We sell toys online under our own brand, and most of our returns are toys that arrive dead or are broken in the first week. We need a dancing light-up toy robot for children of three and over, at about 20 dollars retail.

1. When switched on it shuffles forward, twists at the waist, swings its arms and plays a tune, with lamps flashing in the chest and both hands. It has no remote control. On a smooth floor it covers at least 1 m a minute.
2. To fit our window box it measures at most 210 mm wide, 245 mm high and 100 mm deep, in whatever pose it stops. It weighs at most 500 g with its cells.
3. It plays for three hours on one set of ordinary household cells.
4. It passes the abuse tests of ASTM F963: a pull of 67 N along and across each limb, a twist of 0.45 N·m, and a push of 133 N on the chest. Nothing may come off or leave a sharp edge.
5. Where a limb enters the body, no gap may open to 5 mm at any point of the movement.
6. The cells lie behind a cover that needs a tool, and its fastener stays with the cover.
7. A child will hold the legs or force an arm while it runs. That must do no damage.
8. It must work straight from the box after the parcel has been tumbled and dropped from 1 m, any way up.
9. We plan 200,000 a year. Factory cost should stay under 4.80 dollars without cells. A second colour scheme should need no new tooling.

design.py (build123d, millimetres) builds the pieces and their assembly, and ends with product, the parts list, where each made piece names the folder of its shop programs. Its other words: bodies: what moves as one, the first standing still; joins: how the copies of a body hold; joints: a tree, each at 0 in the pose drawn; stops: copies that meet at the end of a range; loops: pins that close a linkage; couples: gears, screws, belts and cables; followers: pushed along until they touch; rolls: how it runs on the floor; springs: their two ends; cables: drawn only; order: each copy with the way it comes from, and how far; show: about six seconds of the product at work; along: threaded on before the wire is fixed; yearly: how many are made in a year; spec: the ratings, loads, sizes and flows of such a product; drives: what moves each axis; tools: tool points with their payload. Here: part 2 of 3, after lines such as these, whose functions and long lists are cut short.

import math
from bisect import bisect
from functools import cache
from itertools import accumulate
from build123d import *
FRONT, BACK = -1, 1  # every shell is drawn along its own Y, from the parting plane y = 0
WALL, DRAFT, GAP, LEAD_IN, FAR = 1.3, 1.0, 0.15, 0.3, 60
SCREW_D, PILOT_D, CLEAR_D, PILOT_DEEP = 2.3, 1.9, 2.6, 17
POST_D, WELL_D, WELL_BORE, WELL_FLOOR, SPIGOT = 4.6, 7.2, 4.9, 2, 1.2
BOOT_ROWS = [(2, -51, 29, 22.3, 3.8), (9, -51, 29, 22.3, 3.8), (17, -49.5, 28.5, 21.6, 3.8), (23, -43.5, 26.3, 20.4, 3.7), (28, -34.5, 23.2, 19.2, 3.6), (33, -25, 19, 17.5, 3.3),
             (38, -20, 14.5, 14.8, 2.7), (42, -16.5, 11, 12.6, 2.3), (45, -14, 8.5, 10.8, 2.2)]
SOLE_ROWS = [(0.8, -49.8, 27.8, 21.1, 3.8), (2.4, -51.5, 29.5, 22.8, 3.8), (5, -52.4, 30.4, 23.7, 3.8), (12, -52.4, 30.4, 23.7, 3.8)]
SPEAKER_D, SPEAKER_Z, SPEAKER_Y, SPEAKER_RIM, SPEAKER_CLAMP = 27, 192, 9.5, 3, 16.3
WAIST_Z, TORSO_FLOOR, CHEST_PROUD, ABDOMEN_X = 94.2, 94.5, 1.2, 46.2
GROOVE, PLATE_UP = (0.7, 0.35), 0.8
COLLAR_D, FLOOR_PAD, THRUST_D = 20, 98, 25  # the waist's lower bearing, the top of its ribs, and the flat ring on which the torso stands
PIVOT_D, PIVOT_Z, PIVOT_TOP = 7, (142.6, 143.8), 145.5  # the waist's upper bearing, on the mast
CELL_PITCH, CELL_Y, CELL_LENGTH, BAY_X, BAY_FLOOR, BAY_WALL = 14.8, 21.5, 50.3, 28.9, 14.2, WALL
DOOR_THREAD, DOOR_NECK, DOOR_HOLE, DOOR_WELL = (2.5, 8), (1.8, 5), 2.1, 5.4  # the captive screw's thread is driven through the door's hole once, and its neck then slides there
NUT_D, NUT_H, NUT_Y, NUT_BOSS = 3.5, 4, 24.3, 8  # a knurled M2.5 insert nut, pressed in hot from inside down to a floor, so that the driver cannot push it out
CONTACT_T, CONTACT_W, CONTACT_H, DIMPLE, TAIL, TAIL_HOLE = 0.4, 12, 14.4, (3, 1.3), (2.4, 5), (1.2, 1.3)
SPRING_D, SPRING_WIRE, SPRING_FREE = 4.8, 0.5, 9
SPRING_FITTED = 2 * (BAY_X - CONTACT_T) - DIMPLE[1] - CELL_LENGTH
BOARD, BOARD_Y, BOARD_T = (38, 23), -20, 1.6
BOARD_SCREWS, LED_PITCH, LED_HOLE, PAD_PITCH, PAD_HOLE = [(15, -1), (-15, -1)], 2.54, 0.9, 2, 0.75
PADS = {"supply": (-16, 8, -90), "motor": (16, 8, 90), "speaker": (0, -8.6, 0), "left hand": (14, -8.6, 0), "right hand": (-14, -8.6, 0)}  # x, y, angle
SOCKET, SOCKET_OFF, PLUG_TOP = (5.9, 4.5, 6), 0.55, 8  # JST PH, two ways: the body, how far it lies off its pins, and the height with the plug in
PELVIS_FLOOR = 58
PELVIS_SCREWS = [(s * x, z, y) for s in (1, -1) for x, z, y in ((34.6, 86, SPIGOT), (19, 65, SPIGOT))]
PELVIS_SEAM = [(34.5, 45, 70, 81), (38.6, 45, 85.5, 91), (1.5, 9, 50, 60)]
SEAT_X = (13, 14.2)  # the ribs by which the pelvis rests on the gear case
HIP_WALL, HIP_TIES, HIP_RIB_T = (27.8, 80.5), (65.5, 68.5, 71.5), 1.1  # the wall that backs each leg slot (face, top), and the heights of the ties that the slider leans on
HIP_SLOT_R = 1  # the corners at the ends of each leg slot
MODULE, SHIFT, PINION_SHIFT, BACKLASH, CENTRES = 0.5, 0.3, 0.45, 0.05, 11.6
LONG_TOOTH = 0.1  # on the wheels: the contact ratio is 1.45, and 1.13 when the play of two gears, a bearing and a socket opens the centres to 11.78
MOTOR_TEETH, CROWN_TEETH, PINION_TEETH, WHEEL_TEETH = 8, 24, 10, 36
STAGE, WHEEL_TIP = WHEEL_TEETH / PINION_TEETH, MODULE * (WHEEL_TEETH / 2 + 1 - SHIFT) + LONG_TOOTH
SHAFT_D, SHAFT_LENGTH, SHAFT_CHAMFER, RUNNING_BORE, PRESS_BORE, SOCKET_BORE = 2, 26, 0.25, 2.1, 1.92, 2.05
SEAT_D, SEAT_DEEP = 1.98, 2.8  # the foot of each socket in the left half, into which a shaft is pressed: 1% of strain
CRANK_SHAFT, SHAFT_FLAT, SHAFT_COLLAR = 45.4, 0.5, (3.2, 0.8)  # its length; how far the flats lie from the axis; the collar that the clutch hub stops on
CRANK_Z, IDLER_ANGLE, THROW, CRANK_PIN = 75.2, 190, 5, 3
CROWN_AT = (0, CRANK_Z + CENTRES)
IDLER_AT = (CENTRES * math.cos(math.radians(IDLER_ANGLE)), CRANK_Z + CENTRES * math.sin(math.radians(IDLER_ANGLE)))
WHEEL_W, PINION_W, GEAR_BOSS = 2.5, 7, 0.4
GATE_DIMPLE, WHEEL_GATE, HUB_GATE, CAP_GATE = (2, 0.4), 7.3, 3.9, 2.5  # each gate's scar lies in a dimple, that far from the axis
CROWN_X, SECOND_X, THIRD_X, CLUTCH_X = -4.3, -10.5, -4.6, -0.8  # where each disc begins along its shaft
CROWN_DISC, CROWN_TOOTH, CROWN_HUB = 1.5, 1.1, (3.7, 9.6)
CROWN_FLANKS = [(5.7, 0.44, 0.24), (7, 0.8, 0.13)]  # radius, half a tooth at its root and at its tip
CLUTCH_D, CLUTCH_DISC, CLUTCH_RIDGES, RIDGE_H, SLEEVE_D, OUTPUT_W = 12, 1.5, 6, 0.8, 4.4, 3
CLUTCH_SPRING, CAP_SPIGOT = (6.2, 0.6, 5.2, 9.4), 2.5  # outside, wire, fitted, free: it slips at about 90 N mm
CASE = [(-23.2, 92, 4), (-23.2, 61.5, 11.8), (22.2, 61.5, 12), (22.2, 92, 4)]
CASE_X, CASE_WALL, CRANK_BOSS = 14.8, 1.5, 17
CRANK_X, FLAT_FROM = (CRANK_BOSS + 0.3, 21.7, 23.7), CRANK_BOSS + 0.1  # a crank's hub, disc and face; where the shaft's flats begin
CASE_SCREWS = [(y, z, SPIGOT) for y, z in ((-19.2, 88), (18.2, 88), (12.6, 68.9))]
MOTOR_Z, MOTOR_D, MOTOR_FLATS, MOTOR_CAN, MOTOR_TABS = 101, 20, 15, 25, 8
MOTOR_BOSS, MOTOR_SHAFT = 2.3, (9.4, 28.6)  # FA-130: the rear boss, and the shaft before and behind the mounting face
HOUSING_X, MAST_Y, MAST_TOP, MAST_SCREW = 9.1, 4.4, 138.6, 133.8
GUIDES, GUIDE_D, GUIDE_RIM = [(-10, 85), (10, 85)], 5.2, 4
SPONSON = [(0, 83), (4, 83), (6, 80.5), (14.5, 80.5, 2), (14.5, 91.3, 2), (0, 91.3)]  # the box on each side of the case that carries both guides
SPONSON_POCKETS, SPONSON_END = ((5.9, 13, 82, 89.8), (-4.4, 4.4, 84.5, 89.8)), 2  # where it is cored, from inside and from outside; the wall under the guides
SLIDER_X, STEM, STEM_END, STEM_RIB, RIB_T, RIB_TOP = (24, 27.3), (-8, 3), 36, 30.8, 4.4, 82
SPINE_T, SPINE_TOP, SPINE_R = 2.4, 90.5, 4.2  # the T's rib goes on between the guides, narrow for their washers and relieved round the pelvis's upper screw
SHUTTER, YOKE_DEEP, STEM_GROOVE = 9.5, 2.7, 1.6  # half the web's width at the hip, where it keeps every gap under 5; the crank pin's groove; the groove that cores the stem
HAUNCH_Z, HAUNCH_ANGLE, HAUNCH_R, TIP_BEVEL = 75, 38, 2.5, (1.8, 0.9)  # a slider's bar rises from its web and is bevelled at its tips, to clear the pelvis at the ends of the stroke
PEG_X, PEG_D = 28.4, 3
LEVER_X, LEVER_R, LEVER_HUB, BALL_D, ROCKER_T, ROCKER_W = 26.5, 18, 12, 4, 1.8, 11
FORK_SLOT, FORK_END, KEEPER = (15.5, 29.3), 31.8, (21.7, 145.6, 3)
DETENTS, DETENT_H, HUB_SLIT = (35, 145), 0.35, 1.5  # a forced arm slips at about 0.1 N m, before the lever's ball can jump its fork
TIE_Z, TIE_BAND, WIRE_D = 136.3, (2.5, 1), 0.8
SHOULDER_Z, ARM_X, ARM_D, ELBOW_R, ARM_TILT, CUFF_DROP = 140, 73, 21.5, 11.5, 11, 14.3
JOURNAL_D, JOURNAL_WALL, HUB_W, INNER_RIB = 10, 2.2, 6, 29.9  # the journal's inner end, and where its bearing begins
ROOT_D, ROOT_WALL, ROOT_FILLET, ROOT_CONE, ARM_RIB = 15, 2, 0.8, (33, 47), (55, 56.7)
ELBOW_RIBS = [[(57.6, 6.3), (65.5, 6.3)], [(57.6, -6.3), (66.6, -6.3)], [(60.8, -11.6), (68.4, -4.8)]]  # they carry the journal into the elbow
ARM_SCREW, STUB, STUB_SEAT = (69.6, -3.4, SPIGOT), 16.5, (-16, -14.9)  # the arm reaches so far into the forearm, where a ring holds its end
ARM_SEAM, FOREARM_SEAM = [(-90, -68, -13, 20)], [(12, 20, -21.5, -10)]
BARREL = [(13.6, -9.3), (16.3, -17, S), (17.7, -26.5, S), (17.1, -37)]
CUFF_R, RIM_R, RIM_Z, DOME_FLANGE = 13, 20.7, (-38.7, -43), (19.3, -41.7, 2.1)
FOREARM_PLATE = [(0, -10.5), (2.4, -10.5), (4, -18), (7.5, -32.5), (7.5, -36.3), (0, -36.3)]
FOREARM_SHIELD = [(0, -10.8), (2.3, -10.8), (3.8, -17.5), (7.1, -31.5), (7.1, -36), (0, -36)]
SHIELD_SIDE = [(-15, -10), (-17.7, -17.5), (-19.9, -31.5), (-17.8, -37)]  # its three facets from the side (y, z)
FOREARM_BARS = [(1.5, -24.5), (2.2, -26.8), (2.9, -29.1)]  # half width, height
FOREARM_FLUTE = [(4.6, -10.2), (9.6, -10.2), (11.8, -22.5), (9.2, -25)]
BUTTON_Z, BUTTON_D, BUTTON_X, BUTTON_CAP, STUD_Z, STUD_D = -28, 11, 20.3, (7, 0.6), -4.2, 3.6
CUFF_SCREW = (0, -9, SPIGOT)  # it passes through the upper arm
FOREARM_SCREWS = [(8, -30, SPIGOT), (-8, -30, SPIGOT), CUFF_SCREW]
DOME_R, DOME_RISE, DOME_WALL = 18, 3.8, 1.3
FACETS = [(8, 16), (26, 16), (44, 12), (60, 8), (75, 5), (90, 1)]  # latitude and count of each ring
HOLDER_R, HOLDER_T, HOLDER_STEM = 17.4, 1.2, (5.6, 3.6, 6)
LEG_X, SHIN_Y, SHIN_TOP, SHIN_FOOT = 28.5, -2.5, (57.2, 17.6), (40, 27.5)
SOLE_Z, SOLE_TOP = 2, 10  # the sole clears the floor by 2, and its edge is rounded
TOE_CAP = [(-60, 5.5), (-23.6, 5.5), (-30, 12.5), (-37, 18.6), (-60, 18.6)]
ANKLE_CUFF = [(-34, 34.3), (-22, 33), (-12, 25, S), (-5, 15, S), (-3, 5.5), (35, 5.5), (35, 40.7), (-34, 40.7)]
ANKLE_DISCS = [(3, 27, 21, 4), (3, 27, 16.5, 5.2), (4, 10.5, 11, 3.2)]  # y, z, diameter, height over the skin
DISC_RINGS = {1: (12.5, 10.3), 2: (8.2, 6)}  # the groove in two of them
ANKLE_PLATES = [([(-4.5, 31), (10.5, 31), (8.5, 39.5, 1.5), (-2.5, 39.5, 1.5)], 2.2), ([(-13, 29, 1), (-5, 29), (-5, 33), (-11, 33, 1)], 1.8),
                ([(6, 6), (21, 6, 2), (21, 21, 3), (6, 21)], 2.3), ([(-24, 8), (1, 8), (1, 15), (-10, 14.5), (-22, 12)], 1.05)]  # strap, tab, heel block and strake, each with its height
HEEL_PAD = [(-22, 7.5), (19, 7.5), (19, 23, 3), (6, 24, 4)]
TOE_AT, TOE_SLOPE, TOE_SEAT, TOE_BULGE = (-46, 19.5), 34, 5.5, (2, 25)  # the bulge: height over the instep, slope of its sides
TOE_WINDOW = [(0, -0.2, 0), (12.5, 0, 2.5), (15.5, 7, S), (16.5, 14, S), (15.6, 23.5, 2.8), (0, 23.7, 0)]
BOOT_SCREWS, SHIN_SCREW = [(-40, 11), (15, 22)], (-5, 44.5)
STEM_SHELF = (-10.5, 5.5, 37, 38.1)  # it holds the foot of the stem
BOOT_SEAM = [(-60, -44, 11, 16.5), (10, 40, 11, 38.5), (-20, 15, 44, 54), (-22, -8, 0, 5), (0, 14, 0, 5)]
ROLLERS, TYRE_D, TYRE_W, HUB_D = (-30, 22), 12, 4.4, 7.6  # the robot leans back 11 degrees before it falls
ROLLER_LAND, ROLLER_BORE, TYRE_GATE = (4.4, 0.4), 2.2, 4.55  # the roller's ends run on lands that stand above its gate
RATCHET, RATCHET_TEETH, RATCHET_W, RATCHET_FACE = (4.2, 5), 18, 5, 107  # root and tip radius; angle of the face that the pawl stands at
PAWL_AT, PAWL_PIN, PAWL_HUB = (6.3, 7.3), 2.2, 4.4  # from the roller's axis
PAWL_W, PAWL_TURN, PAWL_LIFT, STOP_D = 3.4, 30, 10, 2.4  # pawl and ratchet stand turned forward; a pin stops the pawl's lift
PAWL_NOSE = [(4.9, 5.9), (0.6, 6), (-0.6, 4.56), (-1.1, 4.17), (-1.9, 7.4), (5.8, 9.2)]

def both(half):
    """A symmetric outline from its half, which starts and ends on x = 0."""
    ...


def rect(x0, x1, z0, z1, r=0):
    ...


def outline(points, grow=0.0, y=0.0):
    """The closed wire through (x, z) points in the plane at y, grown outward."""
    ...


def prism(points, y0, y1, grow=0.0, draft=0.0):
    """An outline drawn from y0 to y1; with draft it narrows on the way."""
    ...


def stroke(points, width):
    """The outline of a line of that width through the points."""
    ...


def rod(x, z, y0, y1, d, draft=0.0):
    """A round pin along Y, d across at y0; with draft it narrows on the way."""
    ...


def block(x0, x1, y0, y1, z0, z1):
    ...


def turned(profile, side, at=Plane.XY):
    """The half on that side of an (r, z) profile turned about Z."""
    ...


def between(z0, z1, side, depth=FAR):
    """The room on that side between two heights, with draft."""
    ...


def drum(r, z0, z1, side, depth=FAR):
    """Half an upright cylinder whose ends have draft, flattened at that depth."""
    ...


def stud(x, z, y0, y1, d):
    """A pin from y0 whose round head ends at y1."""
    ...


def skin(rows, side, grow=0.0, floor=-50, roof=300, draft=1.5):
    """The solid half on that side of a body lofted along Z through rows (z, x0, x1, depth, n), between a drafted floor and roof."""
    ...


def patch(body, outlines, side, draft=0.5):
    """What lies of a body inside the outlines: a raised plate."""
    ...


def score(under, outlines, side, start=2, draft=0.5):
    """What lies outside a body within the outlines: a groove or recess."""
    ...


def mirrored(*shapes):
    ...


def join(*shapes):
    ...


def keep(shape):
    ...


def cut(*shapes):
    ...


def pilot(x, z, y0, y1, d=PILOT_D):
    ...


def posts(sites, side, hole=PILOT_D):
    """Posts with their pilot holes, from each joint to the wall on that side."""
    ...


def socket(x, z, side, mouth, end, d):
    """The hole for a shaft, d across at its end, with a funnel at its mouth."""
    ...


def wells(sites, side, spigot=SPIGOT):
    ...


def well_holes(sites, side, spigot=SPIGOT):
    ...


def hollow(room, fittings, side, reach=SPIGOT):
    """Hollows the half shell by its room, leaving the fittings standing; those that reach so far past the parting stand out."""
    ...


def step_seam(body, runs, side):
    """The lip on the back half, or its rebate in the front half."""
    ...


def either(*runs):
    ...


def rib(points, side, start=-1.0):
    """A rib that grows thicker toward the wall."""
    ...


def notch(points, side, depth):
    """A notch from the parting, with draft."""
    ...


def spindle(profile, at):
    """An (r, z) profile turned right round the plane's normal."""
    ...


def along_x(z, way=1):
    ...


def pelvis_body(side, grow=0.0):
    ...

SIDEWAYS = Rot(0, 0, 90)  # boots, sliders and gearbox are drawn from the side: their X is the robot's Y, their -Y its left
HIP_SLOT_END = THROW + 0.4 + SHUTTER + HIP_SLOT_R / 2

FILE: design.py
def pelvis_holes(side, more=0.0):
    """The hole for the thrust ring, the slot for the waist peg and its twin, in which the torso's gate scars pass, and a slot for each leg's web and rib."""
    reach, play = THROW + 0.4 + more, 0.3 + more
    peg = notch(rect(PEG_X - 2.1 - more, PEG_X + 2.1 + more, WAIST_Z - 2.6, WAIST_Z + 3), side, reach + PEG_D / 2)
    web = notch(rect(SLIDER_X[0] - play, SLIDER_X[1] + play, 50, HAUNCH_Z), side, HIP_SLOT_END + more)
    corners = web.edges().group_by(lambda edge: side * edge.center().Y)[-1].sort_by(SortBy.LENGTH)[-2:]
    leg = web.fillet(HIP_SLOT_R + more, corners) + notch(rect(SLIDER_X[1], STEM_RIB + play, 51, 73), side, reach + RIB_T / 2)
    return [Solid.make_cylinder(THRUST_D / 2 + 0.2 + more, 6, Plane((0, 0, WAIST_Z - 3))), *mirrored(peg, leg)]


def cradle(side):
    """Ribs that hold the gearbox: one under and round it, one along each side, and two that stand on its top corners."""
    (y0, z), (y1, _) = CASE[1][:2], CASE[2][:2]
    keel = rib(rect(-0.6, 0.6, 50, WAIST_Z), side) - SIDEWAYS * prism([(y0, 99), (y0, z + 0.15), (0, z - 0.1), (y1, z + 0.15), (y1, 99)], -5, 5, 0.1)
    cheek = prism(rect(CASE_X + 0.25, CASE_X + 1.35, 76, 88), side * 17, side * 40, draft=-0.5)
    return [keel, *mirrored(cheek, rib(rect(*SEAT_X, CASE[0][1] - 0.05, WAIST_Z), side))]


def hip_braces(side):
    """They take a sideways pull on a boot: a wall with a shelf behind each leg slot, and ties that go round the slot's end to the gear case."""
    (x, top), t, start = HIP_WALL, HIP_RIB_T, THROW + 0.4 + RIB_T / 2
    wall = [(x, PELVIS_FLOOR), (x + t, PELVIS_FLOOR), (x + t, top - t), (FAR, top - t), (FAR, top), (x, top)]
    crank_room = block(0, sum(SLIDER_X) / 2, 0, side * HIP_SLOT_END, PELVIS_FLOOR, top)
    ties = [rib(rect(CASE_X + 0.25, FAR, z, z + t), side, start) - crank_room for z in HIP_TIES]
    return [mirrored(rib(wall, side, start)), mirrored(*ties)]


def make_pelvis_front():
    with BuildPart() as part:
        join(pelvis_body(FRONT))
        hollow(pelvis_body(FRONT, -WALL), [*hip_braces(FRONT), cradle(FRONT) + posts(PELVIS_SCREWS, FRONT)], FRONT)
        cut(*pelvis_holes(FRONT))
        step_seam(pelvis_body, either(*PELVIS_SEAM), FRONT)
    return part.part


def make_pelvis_back():
    with BuildPart() as part:
        join(pelvis_body(BACK))
        hollow(pelvis_body(BACK, -WALL), [*hip_braces(BACK), cradle(BACK) + wells(PELVIS_SCREWS, BACK)], BACK)
        cut(*pelvis_holes(BACK), *well_holes(PELVIS_SCREWS, BACK))
        step_seam(pelvis_body, either(*PELVIS_SEAM), BACK)
    return part.part


# ======== Gearbox
MOTOR_ROOF = MOTOR_Z + MOTOR_CAN + MOTOR_BOSS + GAP
CROWN_SHIFT = -1  # of its shaft, toward the shallow socket


def case_body(side, grow=0.0):
    """The gear case, the thrust ring and collar of the waist, the motor's housing, and the mast with its pivot."""
    r, low = COLLAR_D / 2 + grow, MOTOR_Z - CASE_WALL
    barrel = MOTOR_D / 2 + 0.1 + CASE_WALL + grow
    housing, collar = drum(barrel, low - grow, MOTOR_ROOF + CASE_WALL + grow, side, HOUSING_X + grow), drum(r, 88, MOTOR_Z - 0.3, side)
    mast = prism(rect(-MAST_Y, MAST_Y, MOTOR_ROOF - 3, MAST_TOP), 0, side * (HOUSING_X + grow), grow, DRAFT)
    thrust = turned(rect(0, THRUST_D / 2 + grow, 89, TORSO_FLOOR + grow), side)
    pivot = turned([(0, MAST_TOP - 3), (PIVOT_D / 2 + grow, MAST_TOP - 3), (PIVOT_D / 2 + grow, PIVOT_TOP + grow - 0.5), (PIVOT_D / 2 + grow - 0.5, PIVOT_TOP + grow - 0.05), (0, PIVOT_TOP + grow)], side)
    return prism(CASE, 0, side * (CASE_X + grow), grow, DRAFT) + [collar, housing, mast, thrust, pivot]


def guide_pockets(side, more=0.0):
    """The sponson is cored from inside behind each guide."""
    return mirrored(prism(rect(*SPONSON_POCKETS[0], 1), side * (CASE_X - 2), side * (SLIDER_X[0] - GAP - SPONSON_END + more), more, DRAFT))


def case_half(side):
    """What both halves share. FRONT is the robot's left: the shafts are pressed into it, and the gears dropped on them."""
    r, face = COLLAR_D / 2, SLIDER_X[0] - GAP
    join(case_body(side), drum(r + 2, FLOOR_PAD + 0.3, MOTOR_Z + 0.1, side))
    sponson = prism(both(SPONSON), side * (CASE_X - 1), side * face, draft=0.5) - prism(rect(*SPONSON_POCKETS[1], 1), side * (CASE_X + 0.8), side * FAR, draft=-0.5)
    join(sponson, *(rod(y, z, side * (face - 1), side * (SLIDER_X[1] + 0.3), GUIDE_D + 0.04, 0.5) for y, z in GUIDES), rod(0, CRANK_Z, side * (CASE_X - 1), side * CRANK_BOSS, 5))
    # Each shaft's boss ends 0.2 short of its gear
    left = {CROWN_AT: CROWN_X + CROWN_HUB[1], IDLER_AT: THIRD_X + WHEEL_W + PINION_W, (0, CRANK_Z): CAP_X + CLUTCH_DISC}
    right = {CROWN_AT: CROWN_X - PINION_W, IDLER_AT: THIRD_X - GEAR_BOSS, (0, CRANK_Z): SECOND_X - GEAR_BOSS}
    mouths = {at: abs(x) + 0.2 for at, x in (left if side == FRONT else right).items()}
    bosses = [rod(*at, side * mouth, side * CASE_X, 4, -0.5) for at, mouth in mouths.items()]
    if side == BACK:
        bosses[1] -= rod(0, CRANK_Z, 0.6 - SECOND_X, 0, 2 * CENTRES - 1.3, -0.5)  # open toward the wheel beside it
    screws = wells(CASE_SCREWS, side) if side == BACK else [rod(y, z, x, -FAR, POST_D, -0.5) for y, z, x in CASE_SCREWS]
    corners = [] if side == BACK else [rod(y, z, 0, -FAR, POST_D + 1, -1) for y, z, _ in CASE_SCREWS[:2]]
    hollow(prism(CASE, 0, side * (CASE_X - CASE_WALL), -CASE_WALL, DRAFT) + guide_pockets(side), [bosses + screws, *([corner] for corner in corners)], side)
    motor_room = drum(MOTOR_D / 2 + 0.1, MOTOR_Z - 0.14, MOTOR_ROOF, side, MOTOR_FLATS / 2 + 0.1)
    shaft_room = drum(1.6, MOTOR_ROOF - 1, MOTOR_Z + MOTOR_SHAFT[1] + 0.8, side)
    cut(motor_room + [drum(r - CASE_WALL, 89, MOTOR_Z - CASE_WALL - 0.1, side), drum(3.1, 95, MOTOR_Z + 1, side), drum(THRUST_D / 2 - CASE_WALL, 90, TORSO_FLOOR - CASE_WALL, side), shaft_room])
    for at, shift in ((CROWN_AT, CROWN_SHIFT), (IDLER_AT, 0)):
        end = SHAFT_LENGTH / 2 - side * shift
        if side == FRONT:
            cut(socket(*at, side, mouths[at], end - SEAT_DEEP, SOCKET_BORE) + rod(*at, -mouths[at], -end, SEAT_D))
        else:
            cut(socket(*at, side, mouths[at], end + 0.3, SOCKET_BORE))
    cut(socket(0, CRANK_Z, side, mouths[0, CRANK_Z], CRANK_BOSS, RUNNING_BORE))
    cut(*tab_notches(side), drum(PIVOT_D / 2 - WALL, MAST_TOP, PIVOT_TOP - WALL, side), *(pilot(y, z, side * (SLIDER_X[1] + 1), side * (face - SPONSON_END - 1)) for y, z in GUIDES))


def tab_notches(side, more=0.0):
    return mirrored(block(MOTOR_TABS - 1.5 - more, MOTOR_TABS + 1.5 + more, -side, side * (1.8 + more), MOTOR_Z + MOTOR_CAN, MOTOR_Z + MOTOR_CAN + 6))


def mast_room(side):
    return prism(rect(1.4 - MAST_Y, MAST_Y - 1.4, MOTOR_ROOF + CASE_WALL, MAST_TOP - 1.4), 0, side * (HOUSING_X - CASE_WALL), draft=DRAFT)


def mast_pocket(more=0.0):
    return prism(rect(1.6 - MAST_Y, MAST_Y - 1.6, MAST_SCREW - 3, MAST_TOP - 1.6, 1), HOUSING_X + 1, 2.2 - more, more, DRAFT)


def make_gearbox_left():
    with BuildPart() as part:
        case_half(FRONT)
        cut(*(pilot(y, z, x + 1, CASE_WALL - CASE_X) for y, z, x in CASE_SCREWS), mast_room(FRONT), rod(0, MAST_SCREW, -5, -FAR, CLEAR_D))
    return part.part


def make_gearbox_right():
    with BuildPart() as part:
        case_half(BACK)
        join(rod(0, MAST_SCREW, CASE_WALL - HOUSING_X, 1, POST_D - 0.2, -0.5))
        cut(pilot(0, MAST_SCREW, -HOUSING_X, 0.5), *well_holes(CASE_SCREWS, BACK), mast_pocket())
    return part.part


def teeth(count, shift, tip, deeper=0.0):
    """The face of an involute gear, 20 degrees, with a tooth on +X."""
    pitch, alpha = MODULE * count / 2, math.radians(20)
    base, root = pitch * math.cos(alpha), pitch - MODULE * (1.25 - shift) - deeper
    half = (MODULE * (math.pi / 2 + 2 * shift * math.tan(alpha)) - BACKLASH) / (2 * pitch) + math.tan(alpha) - alpha
    start = max(base, root)

    def flank(k, way, r):
        pressure = math.acos(min(base / r, 1))
        a = 2 * math.pi * k / count + way * (half - math.tan(pressure) + pressure)
        return r * math.cos(a), r * math.sin(a)

    edges = []
    for k in range(count):
        for way in (-1, 1):
            edges.append(Edge.make_three_point_arc(*(flank(k, way, r) for r in (start, (start + tip) / 2, tip))))
            if start > root:
                edges.append(Edge.make_line(flank(k, way, root), flank(k, way, start)))
        edges += [Edge.make_line(flank(k, -1, tip), flank(k, 1, tip)), Edge.make_line(flank(k, 1, root), flank(k + 1, -1, root))]
    return Face(Wire(edges))


def wheel_face():
    return teeth(WHEEL_TEETH, -SHIFT, WHEEL_TIP)


def pinion_face(count=PINION_TEETH, shift=PINION_SHIFT):
    return teeth(count, shift, MODULE * (count / 2 + 0.9 + shift), LONG_TOOTH)


BASE = (Align.CENTER, Align.CENTER, Align.MIN)
CAP_X = CLUTCH_X + CLUTCH_DISC + OUTPUT_W + CLUTCH_SPRING[2]


def bore(d, lead_in=0.0):
    Cylinder(d / 2, 4 * FAR, mode=Mode.SUBTRACT)
    if lead_in:
        chamfer(edges().filter_by(GeomType.CIRCLE).filter_by(lambda e: abs(e.radius - d / 2) < 1e-6), lead_in)


def gate_dimple(r, z, way=1, d=GATE_DIMPLE[0]):
    """In a face at z that looks that way."""
    with Locations(Plane((r, 0, z), z_dir=(0, 0, -way))):
        Cone(d / 2, d / 2 - 0.15, GATE_DIMPLE[1], align=BASE, mode=Mode.SUBTRACT)


def make_crown_gear():
    with BuildPart() as part:
        Cylinder(CROWN_FLANKS[1][0] + 0.2, CROWN_DISC, align=BASE)
        Cone(CROWN_HUB[0] / 2 + 0.1, CROWN_HUB[0] / 2, CROWN_HUB[1], align=BASE)
        extrude(pinion_face(), PINION_W, dir=(0, 0, -1))
        ends = [Wire.make_polygon([(r, -root, CROWN_DISC), (r, root, CROWN_DISC), (r, tip, CROWN_DISC + CROWN_TOOTH), (r, -tip, CROWN_DISC + CROWN_TOOTH)]) for r, root, tip in CROWN_FLANKS]
        with PolarLocations(0, CROWN_TEETH):
            add(Solid.make_loft(ends, ruled=True))
        bore(RUNNING_BORE, LEAD_IN)
    return part.part


def make_compound_gear():
    with BuildPart() as part:
        extrude(wheel_face(), WHEEL_W, dir=(0, 0, 1))
        extrude(Pos(0, 0, WHEEL_W) * pinion_face(), PINION_W, dir=(0, 0, 1))
        with Locations((0, 0, -GEAR_BOSS)):
            Cylinder(2.1, GEAR_BOSS, align=BASE)
        bore(RUNNING_BORE, LEAD_IN)
        gate_dimple(WHEEL_GATE, 0, -1)
    return part.part


def ridges(z, more=0.0):
    """The clutch's V ridges, which ride out of their grooves under too much torque."""
    h, r0, r1 = RIDGE_H + more, SLEEVE_D / 2 + 1.2 - 3 * more, CLUTCH_D / 2 - 0.3 + 3 * more
    ridge = Solid.extrude(Face(Wire.make_polygon([(r0, -h - 0.2, z), (r0, h + 0.2, z), (r0, 0.2, z + h), (r0, -0.2, z + h)])), (r1 - r0, 0, 0))
    return [ridge.rotate(Axis.Z, 360 * k / CLUTCH_RIDGES) for k in range(CLUTCH_RIDGES)]


def make_output_gear():
    with BuildPart() as part:
        extrude(wheel_face(), OUTPUT_W, dir=(0, 0, 1))
        bore(SLEEVE_D + 0.2, LEAD_IN)  # the ridges centre it
        cut(*ridges(0, 0.03))
        gate_dimple(WHEEL_GATE, OUTPUT_W)
    return part.part


def make_clutch_hub():
    """It is pressed on until the floor of its recess meets the shaft's collar."""
    with BuildPart() as part:
        Cylinder(CLUTCH_D / 2, CLUTCH_DISC, align=BASE)
        Cylinder(SLEEVE_D / 2, CAP_X - CAP_SPIGOT - CLUTCH_X, align=BASE)
        join(*ridges(CLUTCH_DISC))
        Cylinder(SHAFT_COLLAR[0] / 2 + 0.1, SHAFT_COLLAR[1], align=BASE, mode=Mode.SUBTRACT)
        bore(PRESS_BORE, LEAD_IN)
        gate_dimple(HUB_GATE, 0, -1)
    return part.part


def make_spring_cap():
    """It is pressed on until its spigot meets the hub's sleeve, which sets the spring's length."""
    with BuildPart() as part:
        Cylinder(CLUTCH_SPRING[0] / 2 + 0.9, CLUTCH_DISC, align=BASE)
        with Locations((0, 0, -CAP_SPIGOT)):
            Cylinder(SLEEVE_D / 2, CAP_SPIGOT, align=BASE)
        bore(PRESS_BORE, LEAD_IN)
        gate_dimple(CAP_GATE, CLUTCH_DISC, d=1.4)
    return part.part


def coil(d, wire, length):
    with BuildPart() as part:
        Cylinder(d / 2, length, align=BASE)
        bore(d - 2 * wire)
    return part.part


def make_clutch_spring():
    return coil(*CLUTCH_SPRING[:3])


def pin(length):
    with BuildPart() as part:
        Cylinder(SHAFT_D / 2, length)
        chamfer(part.edges().filter_by(GeomType.CIRCLE), SHAFT_CHAMFER)
    return part.part


def make_shaft():
    return pin(SHAFT_LENGTH)


def make_crank_shaft():
    """Knurled under the clutch hub and the spring cap. Both ends have a flat toward +X, which sets the cranks half a turn apart."""
    with BuildPart() as part:
        add(pin(CRANK_SHAFT))
        with Locations((0, 0, CLUTCH_X)):
            Cylinder(SHAFT_COLLAR[0] / 2, SHAFT_COLLAR[1], align=BASE)
        cut(*(block(SHAFT_FLAT, SHAFT_D, -SHAFT_D, SHAFT_D, end * FLAT_FROM, end * CRANK_SHAFT) for end in (1, -1)))
    return part.part

def make_crank():
    """It stands on its hub; the pin lies toward +Y. The shaft's end stops on the floor of the D-shaped bore."""
    foot, hub, face = CRANK_X[0], CRANK_X[1] - CRANK_X[0], CRANK_X[2] - CRANK_X[0]
    with BuildPart() as part:
        Cone(2.6, 2.7, hub, align=BASE)
        with Locations((0, 0, hub)):
            Cylinder(THROW + 2, face - hub, align=BASE)
        with Locations((0, THROW, face)):
            Cylinder(CRANK_PIN / 2, YOKE_DEEP, align=BASE)
        chamfer(part.edges().sort_by(Axis.Z)[-1], LEAD_IN)
        with BuildSketch():
            Circle(PRESS_BORE / 2)
            with Locations((SHAFT_FLAT - 0.02, 0)):
                Rectangle(SHAFT_D, SHAFT_D, align=(Align.MIN, Align.CENTER), mode=Mode.SUBTRACT)
        extrude(amount=CRANK_SHAFT / 2 - foot, mode=Mode.SUBTRACT)
        chamfer(part.faces().sort_by(Axis.Z)[0].inner_wires()[0].edges(), LEAD_IN)
    return part.part


def slider(side):
    """The plate that carries a leg: two slots for the guides, a groove for the crank pin, and the ribbed stem, whose shoulders stand on the shin. FRONT is the left one."""
    (gy, gz), (x0, x1), shoulder = GUIDES[1], SLIDER_X, SHIN_TOP[0]
    bar, rim = gy + THROW + GUIDE_D / 2 + 2.8, GUIDE_D / 2 + GUIDE_RIM
    half = [(SHUTTER, shoulder), (SHUTTER, HAUNCH_Z), (bar, HAUNCH_Z + (bar - SHUTTER) * math.tan(math.radians(HAUNCH_ANGLE))), (bar, gz + rim)]
    edge = [[(y, STEM_END), (y, shoulder), *((way * along, z) for along, z in half)] for y, way in zip(STEM, (-1, 1))]
    with BuildSketch(Plane.XZ.offset(-side * x0)) as plate:
        Polygon(*edge[1], *edge[0][::-1], align=None)
        fillet(plate.vertices().group_by(Axis.Y)[-2], HAUNCH_R)
        fillet(plate.vertices().group_by(Axis.Y)[-1], rim)
        with Locations(*GUIDES):
            SlotCenterToCenter(2 * THROW + 0.4, GUIDE_D + 0.2, mode=Mode.SUBTRACT)
        with Locations(SHIN_SCREW):
            Circle(CLEAR_D / 2, mode=Mode.SUBTRACT)
    extrude(plate.sketch, x1 - x0, dir=(0, side, 0))
    with BuildSketch(Plane.XY.offset(gz)) as bevels:
        Polygon((bar - TIP_BEVEL[0], side * x1), (bar, side * (x1 - TIP_BEVEL[1])), (bar, side * x1), align=None)
        mirror(about=Plane.YZ)
    extrude(bevels.sketch, rim, both=True, mode=Mode.SUBTRACT)
    join(prism(rect(-RIB_T / 2, RIB_T / 2, STEM_END, RIB_TOP), side * x1, side * STEM_RIB, draft=0.5))
    well_x, well_z, _ = PELVIS_SCREWS[0]
    relief = SIDEWAYS * prism(rect(side * (well_x - SPINE_R), side * FAR, well_z - SPINE_R, WAIST_Z, SPINE_R), -RIB_T, RIB_T)
    join(prism(rect(-SPINE_T / 2, SPINE_T / 2, RIB_TOP - 1, SPINE_TOP), side * x1, side * STEM_RIB, draft=0.5) - relief)
    with BuildSketch(Plane.XZ.offset(-side * x0)) as grooves:
        with Locations((0, CRANK_Z)):
            SlotCenterToCenter(2 * THROW + 0.6, CRANK_PIN + 0.2, rotation=90)
        with Locations((0, STEM_END - 1)):
            Rectangle(STEM_GROOVE, CRANK_Z - STEM_END, align=(Align.CENTER, Align.MIN))
    extrude(grooves.sketch, YOKE_DEEP, dir=(0, side, 0), mode=Mode.SUBTRACT)


PEG_FOOT = WAIST_Z - WALL - 0.7


def make_slider_left():
    with BuildPart() as part:
        slider(FRONT)
        join(prism(rect(-2, 2, PEG_FOOT - 3, PEG_FOOT), -SLIDER_X[0], -PEG_X - PEG_D / 2 - 0.2, draft=DRAFT))
        with Locations((0, -PEG_X, PEG_FOOT - 0.5)):
            Cylinder(PEG_D / 2, FLOOR_PAD - PEG_FOOT, align=BASE)
        chamfer(part.edges().sort_by(Axis.Z)[-1], 0.4)
    return part.part


def make_slider_right():
    with BuildPart() as part:
        slider(BACK)
    return part.part


FORK_Z = SHOULDER_Z - LEVER_R - 0.7


def rocker_section():
    """Half the hat that straddles the mast, from the front."""
    t, x = ROCKER_T, HOUSING_X + 0.03
    return [(0, MAST_TOP + t), (x + t, MAST_TOP + t), (x + t + 0.2, FORK_Z + t), (FORK_END, FORK_Z + t), (FORK_END, FORK_Z), (x + 0.2, FORK_Z), (x, MAST_TOP + 0.05), (0, MAST_TOP + 0.05)]


def rocker_taper():
    """The rocker's outline from the side."""
    return SIDEWAYS * prism(both([(0, FORK_Z), (ROCKER_W / 2 - 0.05, FORK_Z), (ROCKER_W / 2 - 0.4, MAST_TOP + 3), (0, MAST_TOP + 3)]), -FAR, FAR)


def make_arm_rocker():
    with BuildPart() as part:
        join(prism(both(rocker_section()), -ROCKER_W / 2, ROCKER_W / 2))
        keep(rocker_taper())
        with BuildSketch(Plane.XY.offset(FORK_Z)):
            with GridLocations(sum(FORK_SLOT), 0, 2, 1):
                SlotOverall(FORK_SLOT[1] - FORK_SLOT[0], BALL_D + 0.2)
        extrude(amount=ROCKER_T, mode=Mode.SUBTRACT)
        cut(Solid.make_cylinder(CLEAR_D / 2, 8, along_x(MAST_SCREW).offset(5)), Solid.make_cylinder(PIVOT_D / 2 + 0.1, 5, Plane((0, 0, MAST_TOP - 1))))
    return part.part


def detents(more=0.0):
    """The two V ridges in a lever's hub, along Z; with more, the grooves for them in a journal."""
    tip, half = JOURNAL_D / 2 - DETENT_H - more, math.tan(math.radians(50))
    ridge = Solid.extrude(Face(Wire.make_polygon([(tip, 0, -HUB_W / 2 - 4 * more), (tip + 1, half, -HUB_W / 2 - 4 * more), (tip + 1, -half, -HUB_W / 2 - 4 * more)])), (0, 0, HUB_W + 8 * more))
    return [ridge.rotate(Axis.Z, angle) for angle in DETENTS]


def make_arm_lever():
    """Its slit hub springs on the journal and drives it by two detents; the ball hangs toward -Y."""
    with BuildPart() as part:
        with BuildSketch():
            Polygon((-3.2, -4.5), (-1.3, 3.5 - LEVER_R), (-1.3, -LEVER_R), (1.3, -LEVER_R), (1.3, 3.5 - LEVER_R), (3.2, -4.5), align=None)
        extrude(amount=1.2, both=True)
        Cylinder(LEVER_HUB / 2, HUB_W)
        join(Solid.make_sphere(BALL_D / 2, Plane((0, -LEVER_R, 0), x_dir=(0, -1, 0))))
        with BuildSketch():
            Circle(JOURNAL_D / 2 - 0.04)
            Rectangle(HUB_SLIT, LEVER_HUB, align=(Align.CENTER, Align.MIN))
        extrude(amount=HUB_W, both=True, mode=Mode.SUBTRACT)
        join(*(ridge.rotate(Axis.Z, -ARM_TILT) for ridge in detents()))
    return part.part


# ======== Arms
ARM_END = CUFF_DROP + STUB


def arm_body(side, grow=0.0):
    """Journal, elbow and stub of the right upper arm; with a negative grow, what lies that far inside."""
    r, start, bend, share = ARM_D / 2 + grow, LEVER_X - HUB_W / 2 + 8 * grow, ARM_X - ELBOW_R, grow / WALL
    thin, root = JOURNAL_D / 2 + share * JOURNAL_WALL, ROOT_D / 2 + share * ROOT_WALL
    step, inner = ARM_RIB[1] + 0.25 - 1.5 * grow, ARM_RIB[0] - 0.25
    flange = [(root, step)] if grow else [(root, inner - 1.6), (root + 1.5, inner - 1.55), (root + 1.5, inner - 0.05), (root, inner), (root, step, ROOT_FILLET)]
    journal = spindle([(0, start), (thin, start), (thin, ROOT_CONE[0]), (root, ROOT_CONE[1]), *flange, (r, step + 0.15), (r, bend), (0, bend)], along_x(0, -1))
    disc = Face(Wire.make_circle(r, along_x(0, -1).offset(bend)))
    elbow = Solid.revolve(disc, 90, Axis((-bend, 0, -ELBOW_R), (0, -1, 0)))
    stub = Solid.make_cylinder(r, ARM_END - ELBOW_R - 8 * grow, Plane((-ARM_X, 0, -ELBOW_R), x_dir=(-1, 0, 0), z_dir=(0, 0, -1)))
    journal, *rest = (piece & block(-100, 100, 0, side * FAR, -FAR, FAR) for piece in (journal, elbow, stub))
    return journal + rest


def upper_arm(side):
    site = [(-ARM_SCREW[0], *ARM_SCREW[1:])]
    with BuildPart() as part:
        join(arm_body(side))
        ribs = [[prism(stroke([(-x, z) for x, z in line], 1.1), -side, side * 12, draft=-0.5)] for line in ELBOW_RIBS]
        hollow(arm_body(side, -WALL), [*ribs, posts(site, side) if side == FRONT else wells(site, side)], side)
        keep(prism(rect(HUB_W / 2 - LEVER_X, -100, -ARM_END, FAR), -side * 2, side * 15, draft=DRAFT))
        grooves = [Plane.YZ.offset(-LEVER_X) * groove for groove in detents(0.04)]
        cut(*grooves, rod(-ARM_X, CUFF_SCREW[1] - CUFF_DROP, side * 5, side * FAR, (POST_D if side == FRONT else WELL_D) + 0.4), *(well_holes(site, side) if side == BACK else []))
        step_seam(arm_body, ARM_SEAM, side)
    return part.part


def make_left_arm_front():
    return upper_arm(FRONT).mirror(Plane.YZ)


def make_left_arm_back():
    return upper_arm(BACK).mirror(Plane.YZ)


def make_right_arm_front():
    return upper_arm(FRONT)


def make_right_arm_back():
    return upper_arm(BACK)


def swollen(grow):
    return [(r + grow, *rest) for r, *rest in BARREL]


def barrel(side, grow):
    return turned([(0, BARREL[0][1]), *swollen(grow), (0, BARREL[-1][1])], side)


def forearm_room(side, wall=WALL):
    """The room in a forearm: the cuff's bore, the barrel, and the groove for the dome's flange."""
    cuff, (flange, low, thick), less = ARM_D / 2 + 0.1 + WALL - wall, DOME_FLANGE, (WALL - wall) / 2
    groove = [(flange + GAP + less, low + thick + 0.1 + less), (flange + GAP + less, low - 0.05 - less), (DOME_R + 0.55 + less, low - 0.08 - less), (DOME_R + 0.55 + less, low - 8)]
    inside = swollen(-wall * 1.05)
    return turned([(0, 5), (cuff, 5), (cuff, -8.6), *inside, (inside[-1][0], low + thick + 0.2 + less), *groove, (0, low - 8)], side)


def shield(grow=0.0):
    """What lies behind the facets of the forearm's shield."""
    return SIDEWAYS * prism([(-5, SHIELD_SIDE[0][1]), *((y - grow, z) for y, z in SHIELD_SIDE), (-5, SHIELD_SIDE[-1][1])], -FAR, FAR)


def forearm(side):
    """The black barrel with cuff, rim, shield, flutes, studs and side buttons."""
    r, (cap, high) = BUTTON_D / 2, BUTTON_CAP
    join(turned([(0, 1), (CUFF_R, 1), (CUFF_R, -8), (CUFF_R - 0.3, -8.3), *BARREL, (RIM_R, RIM_Z[0]), (RIM_R, RIM_Z[1] - 1), (0, RIM_Z[1] - 1)], side))
    keep(between(RIM_Z[1] - 0.3, 0.1, side))
    if side == FRONT:
        cut(*mirrored(*score(barrel(side, -GROOVE[1]), [FOREARM_FLUTE], side)))
        join(*patch(barrel(side, 0.5), [both(FOREARM_PLATE)], side, 0))
        join(prism(both(FOREARM_SHIELD), -13.5, -21, draft=8) & shield(), stud(0, STUD_Z, 1 - CUFF_R, -CUFF_R - 1.2, STUD_D))
        join(*patch(shield(0.5), [rect(-w, w, z - 0.6, z + 0.6) for w, z in FOREARM_BARS], side, 0))
    button = [(0, 13), (r, 13), (r, BUTTON_X - 0.8), (r - 0.8, BUTTON_X - 0.1), (cap / 2, BUTTON_X), (cap / 2 - 0.3, BUTTON_X + high - 0.1), (0, BUTTON_X + high)]
    rivet = [(0, CUFF_R - 1), (STUD_D / 2, CUFF_R - 1), (STUD_D / 2, CUFF_R + 0.3), (STUD_D / 4, CUFF_R + 1.1), (0, CUFF_R + 1.15)]
    half = block(-FAR, FAR, 0, side * FAR, -FAR, FAR)
    join(*mirrored(spindle(button, along_x(BUTTON_Z)) & half, spindle(rivet, along_x(STUD_Z)) & half))
    dimples = mirrored(spindle([(0, 12), (r - WALL, 12), (r - WALL, BUTTON_X - WALL - 0.2), (0, BUTTON_X - WALL)], along_x(BUTTON_Z)) & half)
    seat = rib(rect(-FAR, FAR, *STUB_SEAT), side) - Solid.make_cylinder(ARM_D / 2 + 0.1, FAR, Plane((0, 0, -FAR), x_dir=(0, -side, 0)))
    hollow(forearm_room(side) + dimples, [[seat], (posts if side == FRONT else wells)(FOREARM_SCREWS, side)], side)
    step_seam(barrel, either(*FOREARM_SEAM), side)


def make_forearm_front():
    with BuildPart() as part:
        forearm(FRONT)
    return part.part


def make_forearm_back():
    with BuildPart() as part:
        forearm(BACK)
        cut(*well_holes(FOREARM_SCREWS, BACK))
    return part.part


def make_dome():
    """It points along +Z from its flange; the facets throw spots of light."""
    flange, _, thick = DOME_FLANGE
    with BuildPart() as part:
        Cone(DOME_R + 0.4, DOME_R - 0.1, DOME_R + DOME_RISE + 1, align=BASE)
        for ring, (latitude, count) in enumerate(FACETS):
            for k in range(count):
                way = Vector(1, 0, 0).rotate(Axis.Y, -latitude).rotate(Axis.Z, 360 * (k + ring % 2 / 2) / count)
                split(bisect_by=Plane(Vector(0, 0, DOME_RISE) + way * DOME_R, z_dir=way), keep=Keep.BOTTOM)
        with Locations((0, 0, -thick)):
            Cone(flange, flange - 0.05, thick, align=BASE)
            Cylinder(HOLDER_R + 0.1, HOLDER_T, align=BASE, mode=Mode.SUBTRACT)
        r = DOME_R - DOME_WALL
        with BuildSketch(Plane.XZ):
            with BuildLine():
                Polyline((0, DOME_RISE + r), (0, -thick), (r + 0.1, -thick), (r, DOME_RISE))
                CenterArc((0, DOME_RISE), r, 0, 90)
            make_face()
        revolve(axis=Axis.Z, mode=Mode.SUBTRACT)
    return part.part


def make_lamp_holder():
    """A white reflector disc whose stem holds the LED in the middle of the dome."""
    outside, inside, length = HOLDER_STEM
    with BuildPart() as part:
        with BuildSketch(Plane.XZ):
            Polygon((inside / 2 + 0.1, 0), (HOLDER_R, 0), (HOLDER_R, HOLDER_T), (outside / 2 + 0.15, HOLDER_T), (outside / 2, HOLDER_T + length), (inside / 2, HOLDER_T + length), align=None)
        revolve(axis=Axis.Z)
    return part.part


# ======== Boots
TOE_PLANE = Pos(TOE_AT[0], 0, TOE_AT[1]) * Rot(0, 90 - TOE_SLOPE, 0) * Rot(0, 0, -90)  # the toe window's own frame: -Y points out of the instep
AXLE_Z, ROLLER_W = TYRE_D / 2, RATCHET_W + 2 * (TYRE_W + 0.1 + ROLLER_LAND[1])
WEB = (LEG_X - SLIDER_X[1], LEG_X - SLIDER_X[0])  # the stem's web, inward from the boot's parting


@cache
def boot_skin(side, grow=0.0):
    return skin(BOOT_ROWS, side, grow, floor=SOLE_Z + 1.8 + 0.05 * grow, roof=42 + min(grow, 0))


@cache
def sole(side, grow=0.0):
    return skin(SOLE_ROWS, side, grow, floor=SOLE_Z - grow, roof=SOLE_TOP + grow)


def shin(side, grow=0.0):
    (z1, d1), (z0, d0) = SHIN_TOP, SHIN_FOOT
    return turned([(0, z0 - 3), (d0 / 2 + grow, z0 - 3), (d0 / 2 + grow, z0), (d1 / 2 + grow, z1 + grow - 0.2), (0, z1 + grow)], side, Plane((SHIN_Y, 0, 0)))


def ankle(side, k, inset=0.0):
    y, z, d, high = ANKLE_DISCS[k]
    return boot_skin(side, high - inset) & rod(y, z, side * 5, side * 35, d + 1 - 2 * inset, 2)


def ring_groove(side, k):
    (y, z, _, high), (outside, inside) = ANKLE_DISCS[k], DISC_RINGS[k]
    return rod(y, z, side * 10, side * 35, outside - 0.4, -1) - rod(y, z, side * 9, side * 36, inside + 0.4, 1) - boot_skin(side, high - 0.5)


@cache
def boot_body(side, grow):
    """The boot with its toe cap, ankle cuff, sole and shin."""
    plates = [boot_skin(side, PLATE_UP + grow) & prism(points, -side, side * FAR / 2, grow, 0.5) for points in (TOE_CAP, ANKLE_CUFF)]
    return boot_skin(side, grow) + plates + [sole(side, grow), shin(side, grow)]


def boot_room(side, outer, wall=WALL):
    return boot_body(side, -wall) + ankle(side, 0, wall) if outer else boot_body(side, -wall)


def pawl_pins():
    """From a roller's axis: the pawl's pivot, and the pin that its back meets when it is lifted."""
    pivot, nose, heel = Vector(*PAWL_AT), Vector(*PAWL_NOSE[-2]), Vector(*PAWL_NOSE[-1])
    back = (heel - nose).normalized()
    stop = nose + back * 2 + back.rotate(Axis.Z, 90) * (STOP_D / 2 + 0.04)
    return [tuple(at.rotate(Axis.Z, PAWL_TURN))[:2] for at in (pivot, pivot + (stop - pivot).rotate(Axis.Z, -PAWL_LIFT))]


def stem_room(side, outer, z0, z1, more=0.0):
    """Room for the stem's T between two heights: the web lies in the inner half, the rib crosses into the outer."""
    play = 0.1 + more
    rib_room = block(-RIB_T / 2 - play, RIB_T / 2 + play, -side, side * ((STEM_RIB - LEG_X if outer else WEB[0]) + play), z0, z1)
    return rib_room if outer else block(STEM[0] - play, STEM[1] + play, -side, side * (WEB[1] + play), z0, z1)


def toe_opening(grow=0.0, under=8):
    return TOE_PLANE * prism(both(TOE_WINDOW), under, -12, grow)


def boot_holes(side, outer, more=0.0):
    """Slots for the rollers and for the leg's stem."""
    r = TYRE_D / 2 - 0.1 + more
    stem = stem_room(side, outer, SHIN_TOP[0] - 3, SHIN_TOP[0] + 3, more)
    return [stem, *(notch(rect(y - r, y + r, -2, SOLE_Z + WALL + 0.3), side, ROLLER_W / 2 + 0.1 + more) for y in ROLLERS)]


def boot_sites(out):
    """The joints of a boot whose outer half lies on the side out: toe and heel, and the stem's seen from each half."""
    return [(y, z, -out * SPIGOT) for y, z in BOOT_SCREWS], [(*SHIN_SCREW, -out * WEB[0])], [(*SHIN_SCREW, -out * WEB[1])]


def boot(side, outer):
    sites, stem_post, stem_well = boot_sites(side if outer else -side)
    pawls, stops = ([(y + along, AXLE_Z + up) for y in ROLLERS] for along, up in pawl_pins())
    with BuildPart() as part:
        join(boot_body(side, 0))
        if outer:
            for points, high in ANKLE_PLATES:
                join(*patch(boot_skin(side, high), [points], side))
            join(ankle(side, 0), ankle(side, 2))
            join(ankle(side, 1))
            cut(*(ring_groove(side, k) for k in DISC_RINGS))
        else:
            join(*patch(boot_skin(side, 1.9), [HEEL_PAD], side))
        # Bosses for axles and pawls, the stem's shelf, and two ribs under the toe window
        edge, cheek = ROLLER_W / 2 + 0.2, PAWL_W / 2 + 0.2
        axles = [rod(y, AXLE_Z, side * edge, side * FAR, 4.2, -0.5) + prism(rect(y - 1.5, y + 1.5, 0, AXLE_Z), side * (edge + 0.5), side * FAR, draft=-0.5) for y in ROLLERS]
        pivots = [rod(y, z, side * cheek, side * FAR, 3.6 if outer else 4.2, -0.5) for y, z in pawls]
        slope = math.radians(TOE_SLOPE)
        ribs = [rib([(TOE_AT[0] + s * math.cos(slope) + n * math.sin(slope), TOE_AT[1] + s * math.sin(slope) - n * math.cos(slope))
                     for s, n in ((s0, TOE_SEAT + 0.2), (s0 + 3, TOE_SEAT + 0.2), (s0 + 3, TOE_SEAT + 1.4), (s0, TOE_SEAT + 1.4))], side, -0.5) for s0 in (4, 19)]
        shelf = rib(rect(*STEM_SHELF), side, -0.5) - stem_room(side, outer, STEM_END - 1, STEM_END + 5)
        if outer:
            fixings = posts(sites, side) + [rod(*at, -side * cheek, side * FAR, STOP_D, -0.5) for at in stops]
            fixings += [rod(y, z, x, side * FAR, POST_D - 0.4, -0.5) - pilot(y, z, x - side, x + side * 8.5) for y, z, x in stem_post]
        else:
            fixings = wells(sites, side) + wells(stem_well, side, 0)
        hollow(boot_room(side, outer), [axles + pivots + ribs + fixings + [shelf]], side, WEB[0])
        cut(toe_opening(under=TOE_SEAT - 0.2), *boot_holes(side, outer), *(socket(y, AXLE_Z, side, edge, SHAFT_LENGTH / 2 + 0.2, SHAFT_D + 0.1) for y in ROLLERS))
        step_seam(boot_body, BOOT_SEAM, side)
        if outer:
            join(*(rod(y, z, side * 3, -side * (cheek + 2), PAWL_PIN) for y, z in pawls))
        else:
            cut(*(socket(y, z, side, cheek, cheek + 2.5, PAWL_PIN + 0.15) for y, z in pawls), *well_holes(sites, side), *well_holes(stem_well, side, 0))
    return part.part


@cache
def make_left_boot_outer():
    return boot(FRONT, True)


@cache
def make_left_boot_inner():
    return boot(BACK, False)


def make_right_boot_outer():
    with BuildPart() as part:
        add(make_left_boot_outer().mirror(Plane.XZ), clean=False)
    return part.part


def make_right_boot_inner():
    with BuildPart() as part:
        add(make_left_boot_inner().mirror(Plane.XZ), clean=False)
    return part.part


def instep(grow, outline_grow, under, over=-12, draft=0.5):
    """The boot's skin, grown, within the toe window's outline, in the window's own frame."""
    half = (TOE_PLANE.inverse() * boot_skin(FRONT, grow)) & prism(both(TOE_WINDOW), under, over, outline_grow, draft)
    return mirrored(half)


def make_toe_window():
    with BuildPart() as part:
        join(*instep(0.9, -GAP, TOE_SEAT - 0.3))
        join(*instep(TOE_BULGE[0], -0.6, 2.5, -4.5, TOE_BULGE[1]))
        join(*instep(-WALL - 0.1, 1.2, TOE_SEAT))  # the flange behind the instep
        cut(*instep(-0.7, -1.7, TOE_SEAT + 1))
        cut(*instep(TOE_BULGE[0] - 1.5, -4, TOE_SEAT + 1))
    return part.part


def make_roller():
    (root, tip), land, end = RATCHET, ROLLER_LAND[0], ROLLER_W / 2 - ROLLER_LAND[1]
    with BuildPart() as part:
        with BuildSketch(Plane.XZ) as hub:
            Polygon((0, -end), (HUB_D / 2 - 0.02, -end), (HUB_D / 2 + 0.06, 0), (HUB_D / 2 - 0.02, end), (0, end), align=None)
            chamfer(hub.vertices().group_by(Axis.X)[1], LEAD_IN)
        revolve(axis=Axis.Z)
        Cylinder(land / 2, ROLLER_W)
        with BuildSketch(Plane.XY.offset(RATCHET_W / 2)):
            Polygon(*(Vector(r, 0).rotate(Axis.Z, RATCHET_FACE + 360 * k / RATCHET_TEETH + turn) for k in range(RATCHET_TEETH) for r, turn in ((root, 0), (tip, 0), (tip, 2))), align=None)
        extrude(amount=-RATCHET_W, taper=0.6)
        bore(ROLLER_BORE, LEAD_IN)
    return part.part


def make_tyre():
    with BuildPart() as part:
        Cylinder(TYRE_D / 2, TYRE_W)
        fillet(part.edges().filter_by(GeomType.CIRCLE), 0.6)
        bore(0.97 * HUB_D)  # stretched over the hub
        gate_dimple(TYRE_GATE, TYRE_W / 2, d=1.4)
    return part.part


def make_pawl():
    with BuildPart() as part:
        with BuildSketch():
            Circle(PAWL_HUB / 2)
            Polygon(*((y - PAWL_AT[0], z - PAWL_AT[1]) for y, z in reversed(PAWL_NOSE)), align=None)
            Circle(PAWL_PIN / 2 + 0.1, mode=Mode.SUBTRACT)
        extrude(amount=PAWL_W / 2, both=True)
    return part.part


# ======== Electrics
BAY_UNDER = BAY_FLOOR - BAY_WALL - 0.05  # where a folded tail lies against the bay's floor


def contact(length, tail, dimple=None, folded=True):
    """A plated strip whose X runs along the bay's end wall; +Z faces the cell. Its tail, on that side, goes through the floor and is folded under it."""
    (d, high), (wide, long), (hole, back), t = DIMPLE, TAIL, TAIL_HOLE, CONTACT_T
    end, knee = CONTACT_H / 2 + long, CELL_Y - BAY_UNDER - t
    with BuildPart() as part:
        with BuildSketch() as flat:
            Rectangle(length - 2 * GAP, CONTACT_H)
            with Locations((0, tail * (end - long / 2))):
                Rectangle(wide, long)
            fillet(flat.vertices(), t)
            with Locations((0, tail * (end - back))):
                Circle(hole / 2, mode=Mode.SUBTRACT)
        extrude(amount=t)
        if dimple is not None:
            with Locations((dimple, 0, t)):
                Cone(d / 2 + high, d / 2, high, align=BASE)
            with Locations((dimple, 0, 0)):
                Cone(d / 2 + high, d / 2, high, align=BASE, mode=Mode.SUBTRACT)
        if folded:
            hinge, allowance = Axis((0, tail * knee, 2 * t), (tail, 0, 0)), 1.5 * t * math.pi / 2
            tip = part.part & block(-wide, wide, tail * (knee + allowance), tail * end, 0, t)
            cut(block(-wide, wide, tail * knee, tail * (end + 1), -1, 1))
            bend = Solid.revolve(Face(outline(rect(-wide / 2, wide / 2, 0, t), y=tail * knee)), 90, hinge)
            add([bend, tip.translate((0, -tail * allowance, 0)).rotate(hinge, 90)])
    return part.part


# Length, side of the tail, place of the dimple
CONTACTS = {"left bridge": (CONTACT_W + CELL_PITCH, -1, -CELL_PITCH / 2), "right bridge": (CONTACT_W + CELL_PITCH, 1, -CELL_PITCH / 2), "plus": (CONTACT_W, -1, 0), "minus": (CONTACT_W, 1, None)}


def make_left_bridge_contact():
    return contact(*CONTACTS["left bridge"])


def make_right_bridge_contact():
    return contact(*CONTACTS["right bridge"])


def make_plus_contact():
    return contact(*CONTACTS["plus"])


def make_minus_contact():
    return contact(*CONTACTS["minus"])


def make_cell_spring():
    return coil(SPRING_D, SPRING_WIRE, SPRING_FITTED)


def pad_pair(name):
    """Pins 1 and 2 of a socket."""
    x, y, angle = PADS[name]
    return [tuple(Vector(x, y) + Vector(way * PAD_PITCH / 2, 0).rotate(Axis.Z, angle))[:2] for way in (1, -1)]


def make_board():
    with BuildPart() as part:
        with BuildSketch():
            Rectangle(*BOARD)
            with Locations(*BOARD_SCREWS):
                Circle(CLEAR_D / 2, mode=Mode.SUBTRACT)
            with Locations(*(at for name in PADS for at in pad_pair(name))):
                Circle(PAD_HOLE / 2, mode=Mode.SUBTRACT)
            with GridLocations(LED_PITCH, 0, 2, 1):
                Circle(LED_HOLE / 2, mode=Mode.SUBTRACT)
        extrude(amount=BOARD_T)
    return part.part


# ======== Bought parts
def make_screw(length, d=SCREW_D, washer=0.0):
    """A cross-recessed pan-head tapping screw; washer is the diameter of its collar."""
    r, rim, high = d / 2, 0.95 * d, 0.83 * d
    head = [(washer / 2, 0), (washer / 2, 0.5), (rim, 0.5)] if washer else [(rim, 0)]
    with BuildPart() as part:
        with BuildSketch(Plane.XZ):
            Polygon((0, -length), (0.25, -length), (r, 0.8 * d - length), (r, 0), *head, (rim, 0.48 * d), (0.63 * d, high), (0, high), align=None)
        revolve(axis=Axis.Z)
        with Locations((0, 0, high)):
            Box(rim, 0.5, 2, mode=Mode.SUBTRACT)
            Box(0.5, rim, 2, mode=Mode.SUBTRACT)
    return part.part


def make_door_screw():
    """A captive pan-head machine screw, necked under its head."""
    (d, length), (neck_d, neck_length) = DOOR_THREAD, DOOR_NECK
    with BuildPart() as part:
        with BuildSketch(Plane.XZ):
            Polygon((0, -length), (d / 2 - 0.3, -length), (d / 2, 0.3 - length), (d / 2, -neck_length), (neck_d / 2, -neck_length), (neck_d / 2, 0), (d, 0), (d, 1.2), (0.65 * d, 2), (0, 2), align=None)
        revolve(axis=Axis.Z)
        with Locations((0, 0, 2)):
            Box(d, 0.5, 2, mode=Mode.SUBTRACT)
            Box(0.5, d, 2, mode=Mode.SUBTRACT)
    return part.part


def make_door_nut():
    with BuildPart() as part:
        Cylinder(NUT_D / 2, NUT_H, align=(Align.CENTER, Align.CENTER, Align.MAX))
        bore(DOOR_THREAD[0])
    return part.part


def plug_nose(more=0.0):
    """What enters a socket: the body, and the key on one side."""
    (wide, deep, high), floor = SOCKET, 1.5
    return block(0.5 - more - wide / 2, wide / 2 - 0.5 + more, SOCKET_OFF - deep / 2 + 0.5 - more, SOCKET_OFF + deep / 2 - 0.5 + more, floor, high) + block(-0.5, 0.5, SOCKET_OFF - deep / 2, 0, floor, high)


def make_socket():
    """It stands on z = 0, with its pins through the board."""
    with BuildPart() as part:
        with Locations((0, SOCKET_OFF)):
            Box(*SOCKET, align=BASE)
        cut(plug_nose())
        with GridLocations(PAD_PITCH, 0, 2, 1):
            Box(0.5, 0.5, 6.8)
    return part.part


def make_plug():
    with BuildPart() as part:
        with Locations((0, SOCKET_OFF, SOCKET[2])):
            Box(*SOCKET[:2], PLUG_TOP - SOCKET[2], align=BASE)
        add(plug_nose(0.02))
        with GridLocations(PAD_PITCH, 0, 2, 1):
            Box(0.5, 0.5, 8, mode=Mode.SUBTRACT)
    return part.part


def make_motor():
    with BuildPart() as part:
        with BuildSketch():
            Circle(MOTOR_D / 2)
            Rectangle(MOTOR_FLATS, MOTOR_D, mode=Mode.INTERSECT)
        extrude(amount=MOTOR_CAN)
        with Locations((0, 0, -1.6)):
            Cylinder(3, 1.6, align=BASE)
        with Locations((0, 0, MOTOR_CAN)):
            Cylinder(5, MOTOR_BOSS, align=BASE)
        with Locations((0, MOTOR_TABS, MOTOR_CAN), (0, -MOTOR_TABS, MOTOR_CAN)):
            Box(2, 0.4, 4.5, align=BASE)
        bore(SHAFT_D + 0.06)
    return part.part


def make_motor_rotor():
    with BuildPart() as part:
        with Locations((0, 0, -MOTOR_SHAFT[0])):
            Cylinder(SHAFT_D / 2, sum(MOTOR_SHAFT), align=BASE)
        extrude(Pos(0, 0, -9.9) * pinion_face(MOTOR_TEETH, SHIFT), 5, dir=(0, 0, 1))
    return part.part


def make_cell():
    with BuildPart() as part:
        Cylinder(7.15, CELL_LENGTH - 1.2, align=BASE)
        chamfer(part.edges().filter_by(GeomType.CIRCLE), 0.4)
        Cylinder(2.55, CELL_LENGTH, align=BASE)
    return part.part


def make_led():
    with BuildPart() as part:
        Cylinder(2.5, 8.6, align=BASE)
        fillet(part.edges().sort_by(Axis.Z)[-1], 2.45)
        Cylinder(2.9, 1, align=BASE)
        with Locations((-LED_PITCH / 2, 0, -2), (LED_PITCH / 2, 0, -2)):
            Box(0.5, 0.5, 4)
    return part.part


def make_speaker():
    """It faces +Z; the magnet and two solder tabs are behind."""
    with BuildPart() as part:
        Cylinder(SPEAKER_D / 2, SPEAKER_RIM, align=BASE)
        with Locations((0, 0, -2.5)):
            Cylinder(6.5, 2.5, align=BASE)
        with Locations((9.5, 2, -0.4), (9.5, -2, -0.4)):
            Box(2.5, 2, 0.8)
        with Locations((0, 0, SPEAKER_RIM - 1.2)):
            Cone(6, SPEAKER_D / 2 - 1.5, 1.2, align=BASE, mode=Mode.SUBTRACT)
    return part.part

TIE_X = HOUSING_X + ROCKER_T + 0.08


def make_cable_tie():
    """Drawn tight round the rocker and the two motor leads on its left side, with the lock behind."""
    (high, thick), length, width = TIE_BAND, 2 * TIE_X + WIRE_D, ROCKER_W - 0.6
    with BuildPart() as part:
        with BuildSketch():
            with Locations((WIRE_D / 2, 0)):
                RectangleRounded(length + 2 * thick, width + 2 * thick, thick)
                Rectangle(length, width, mode=Mode.SUBTRACT)
        extrude(amount=high)
        with Locations((6, width / 2 + 2.2, high / 2)):
            Box(4.5, 3.5, 4.5)
    return part.part
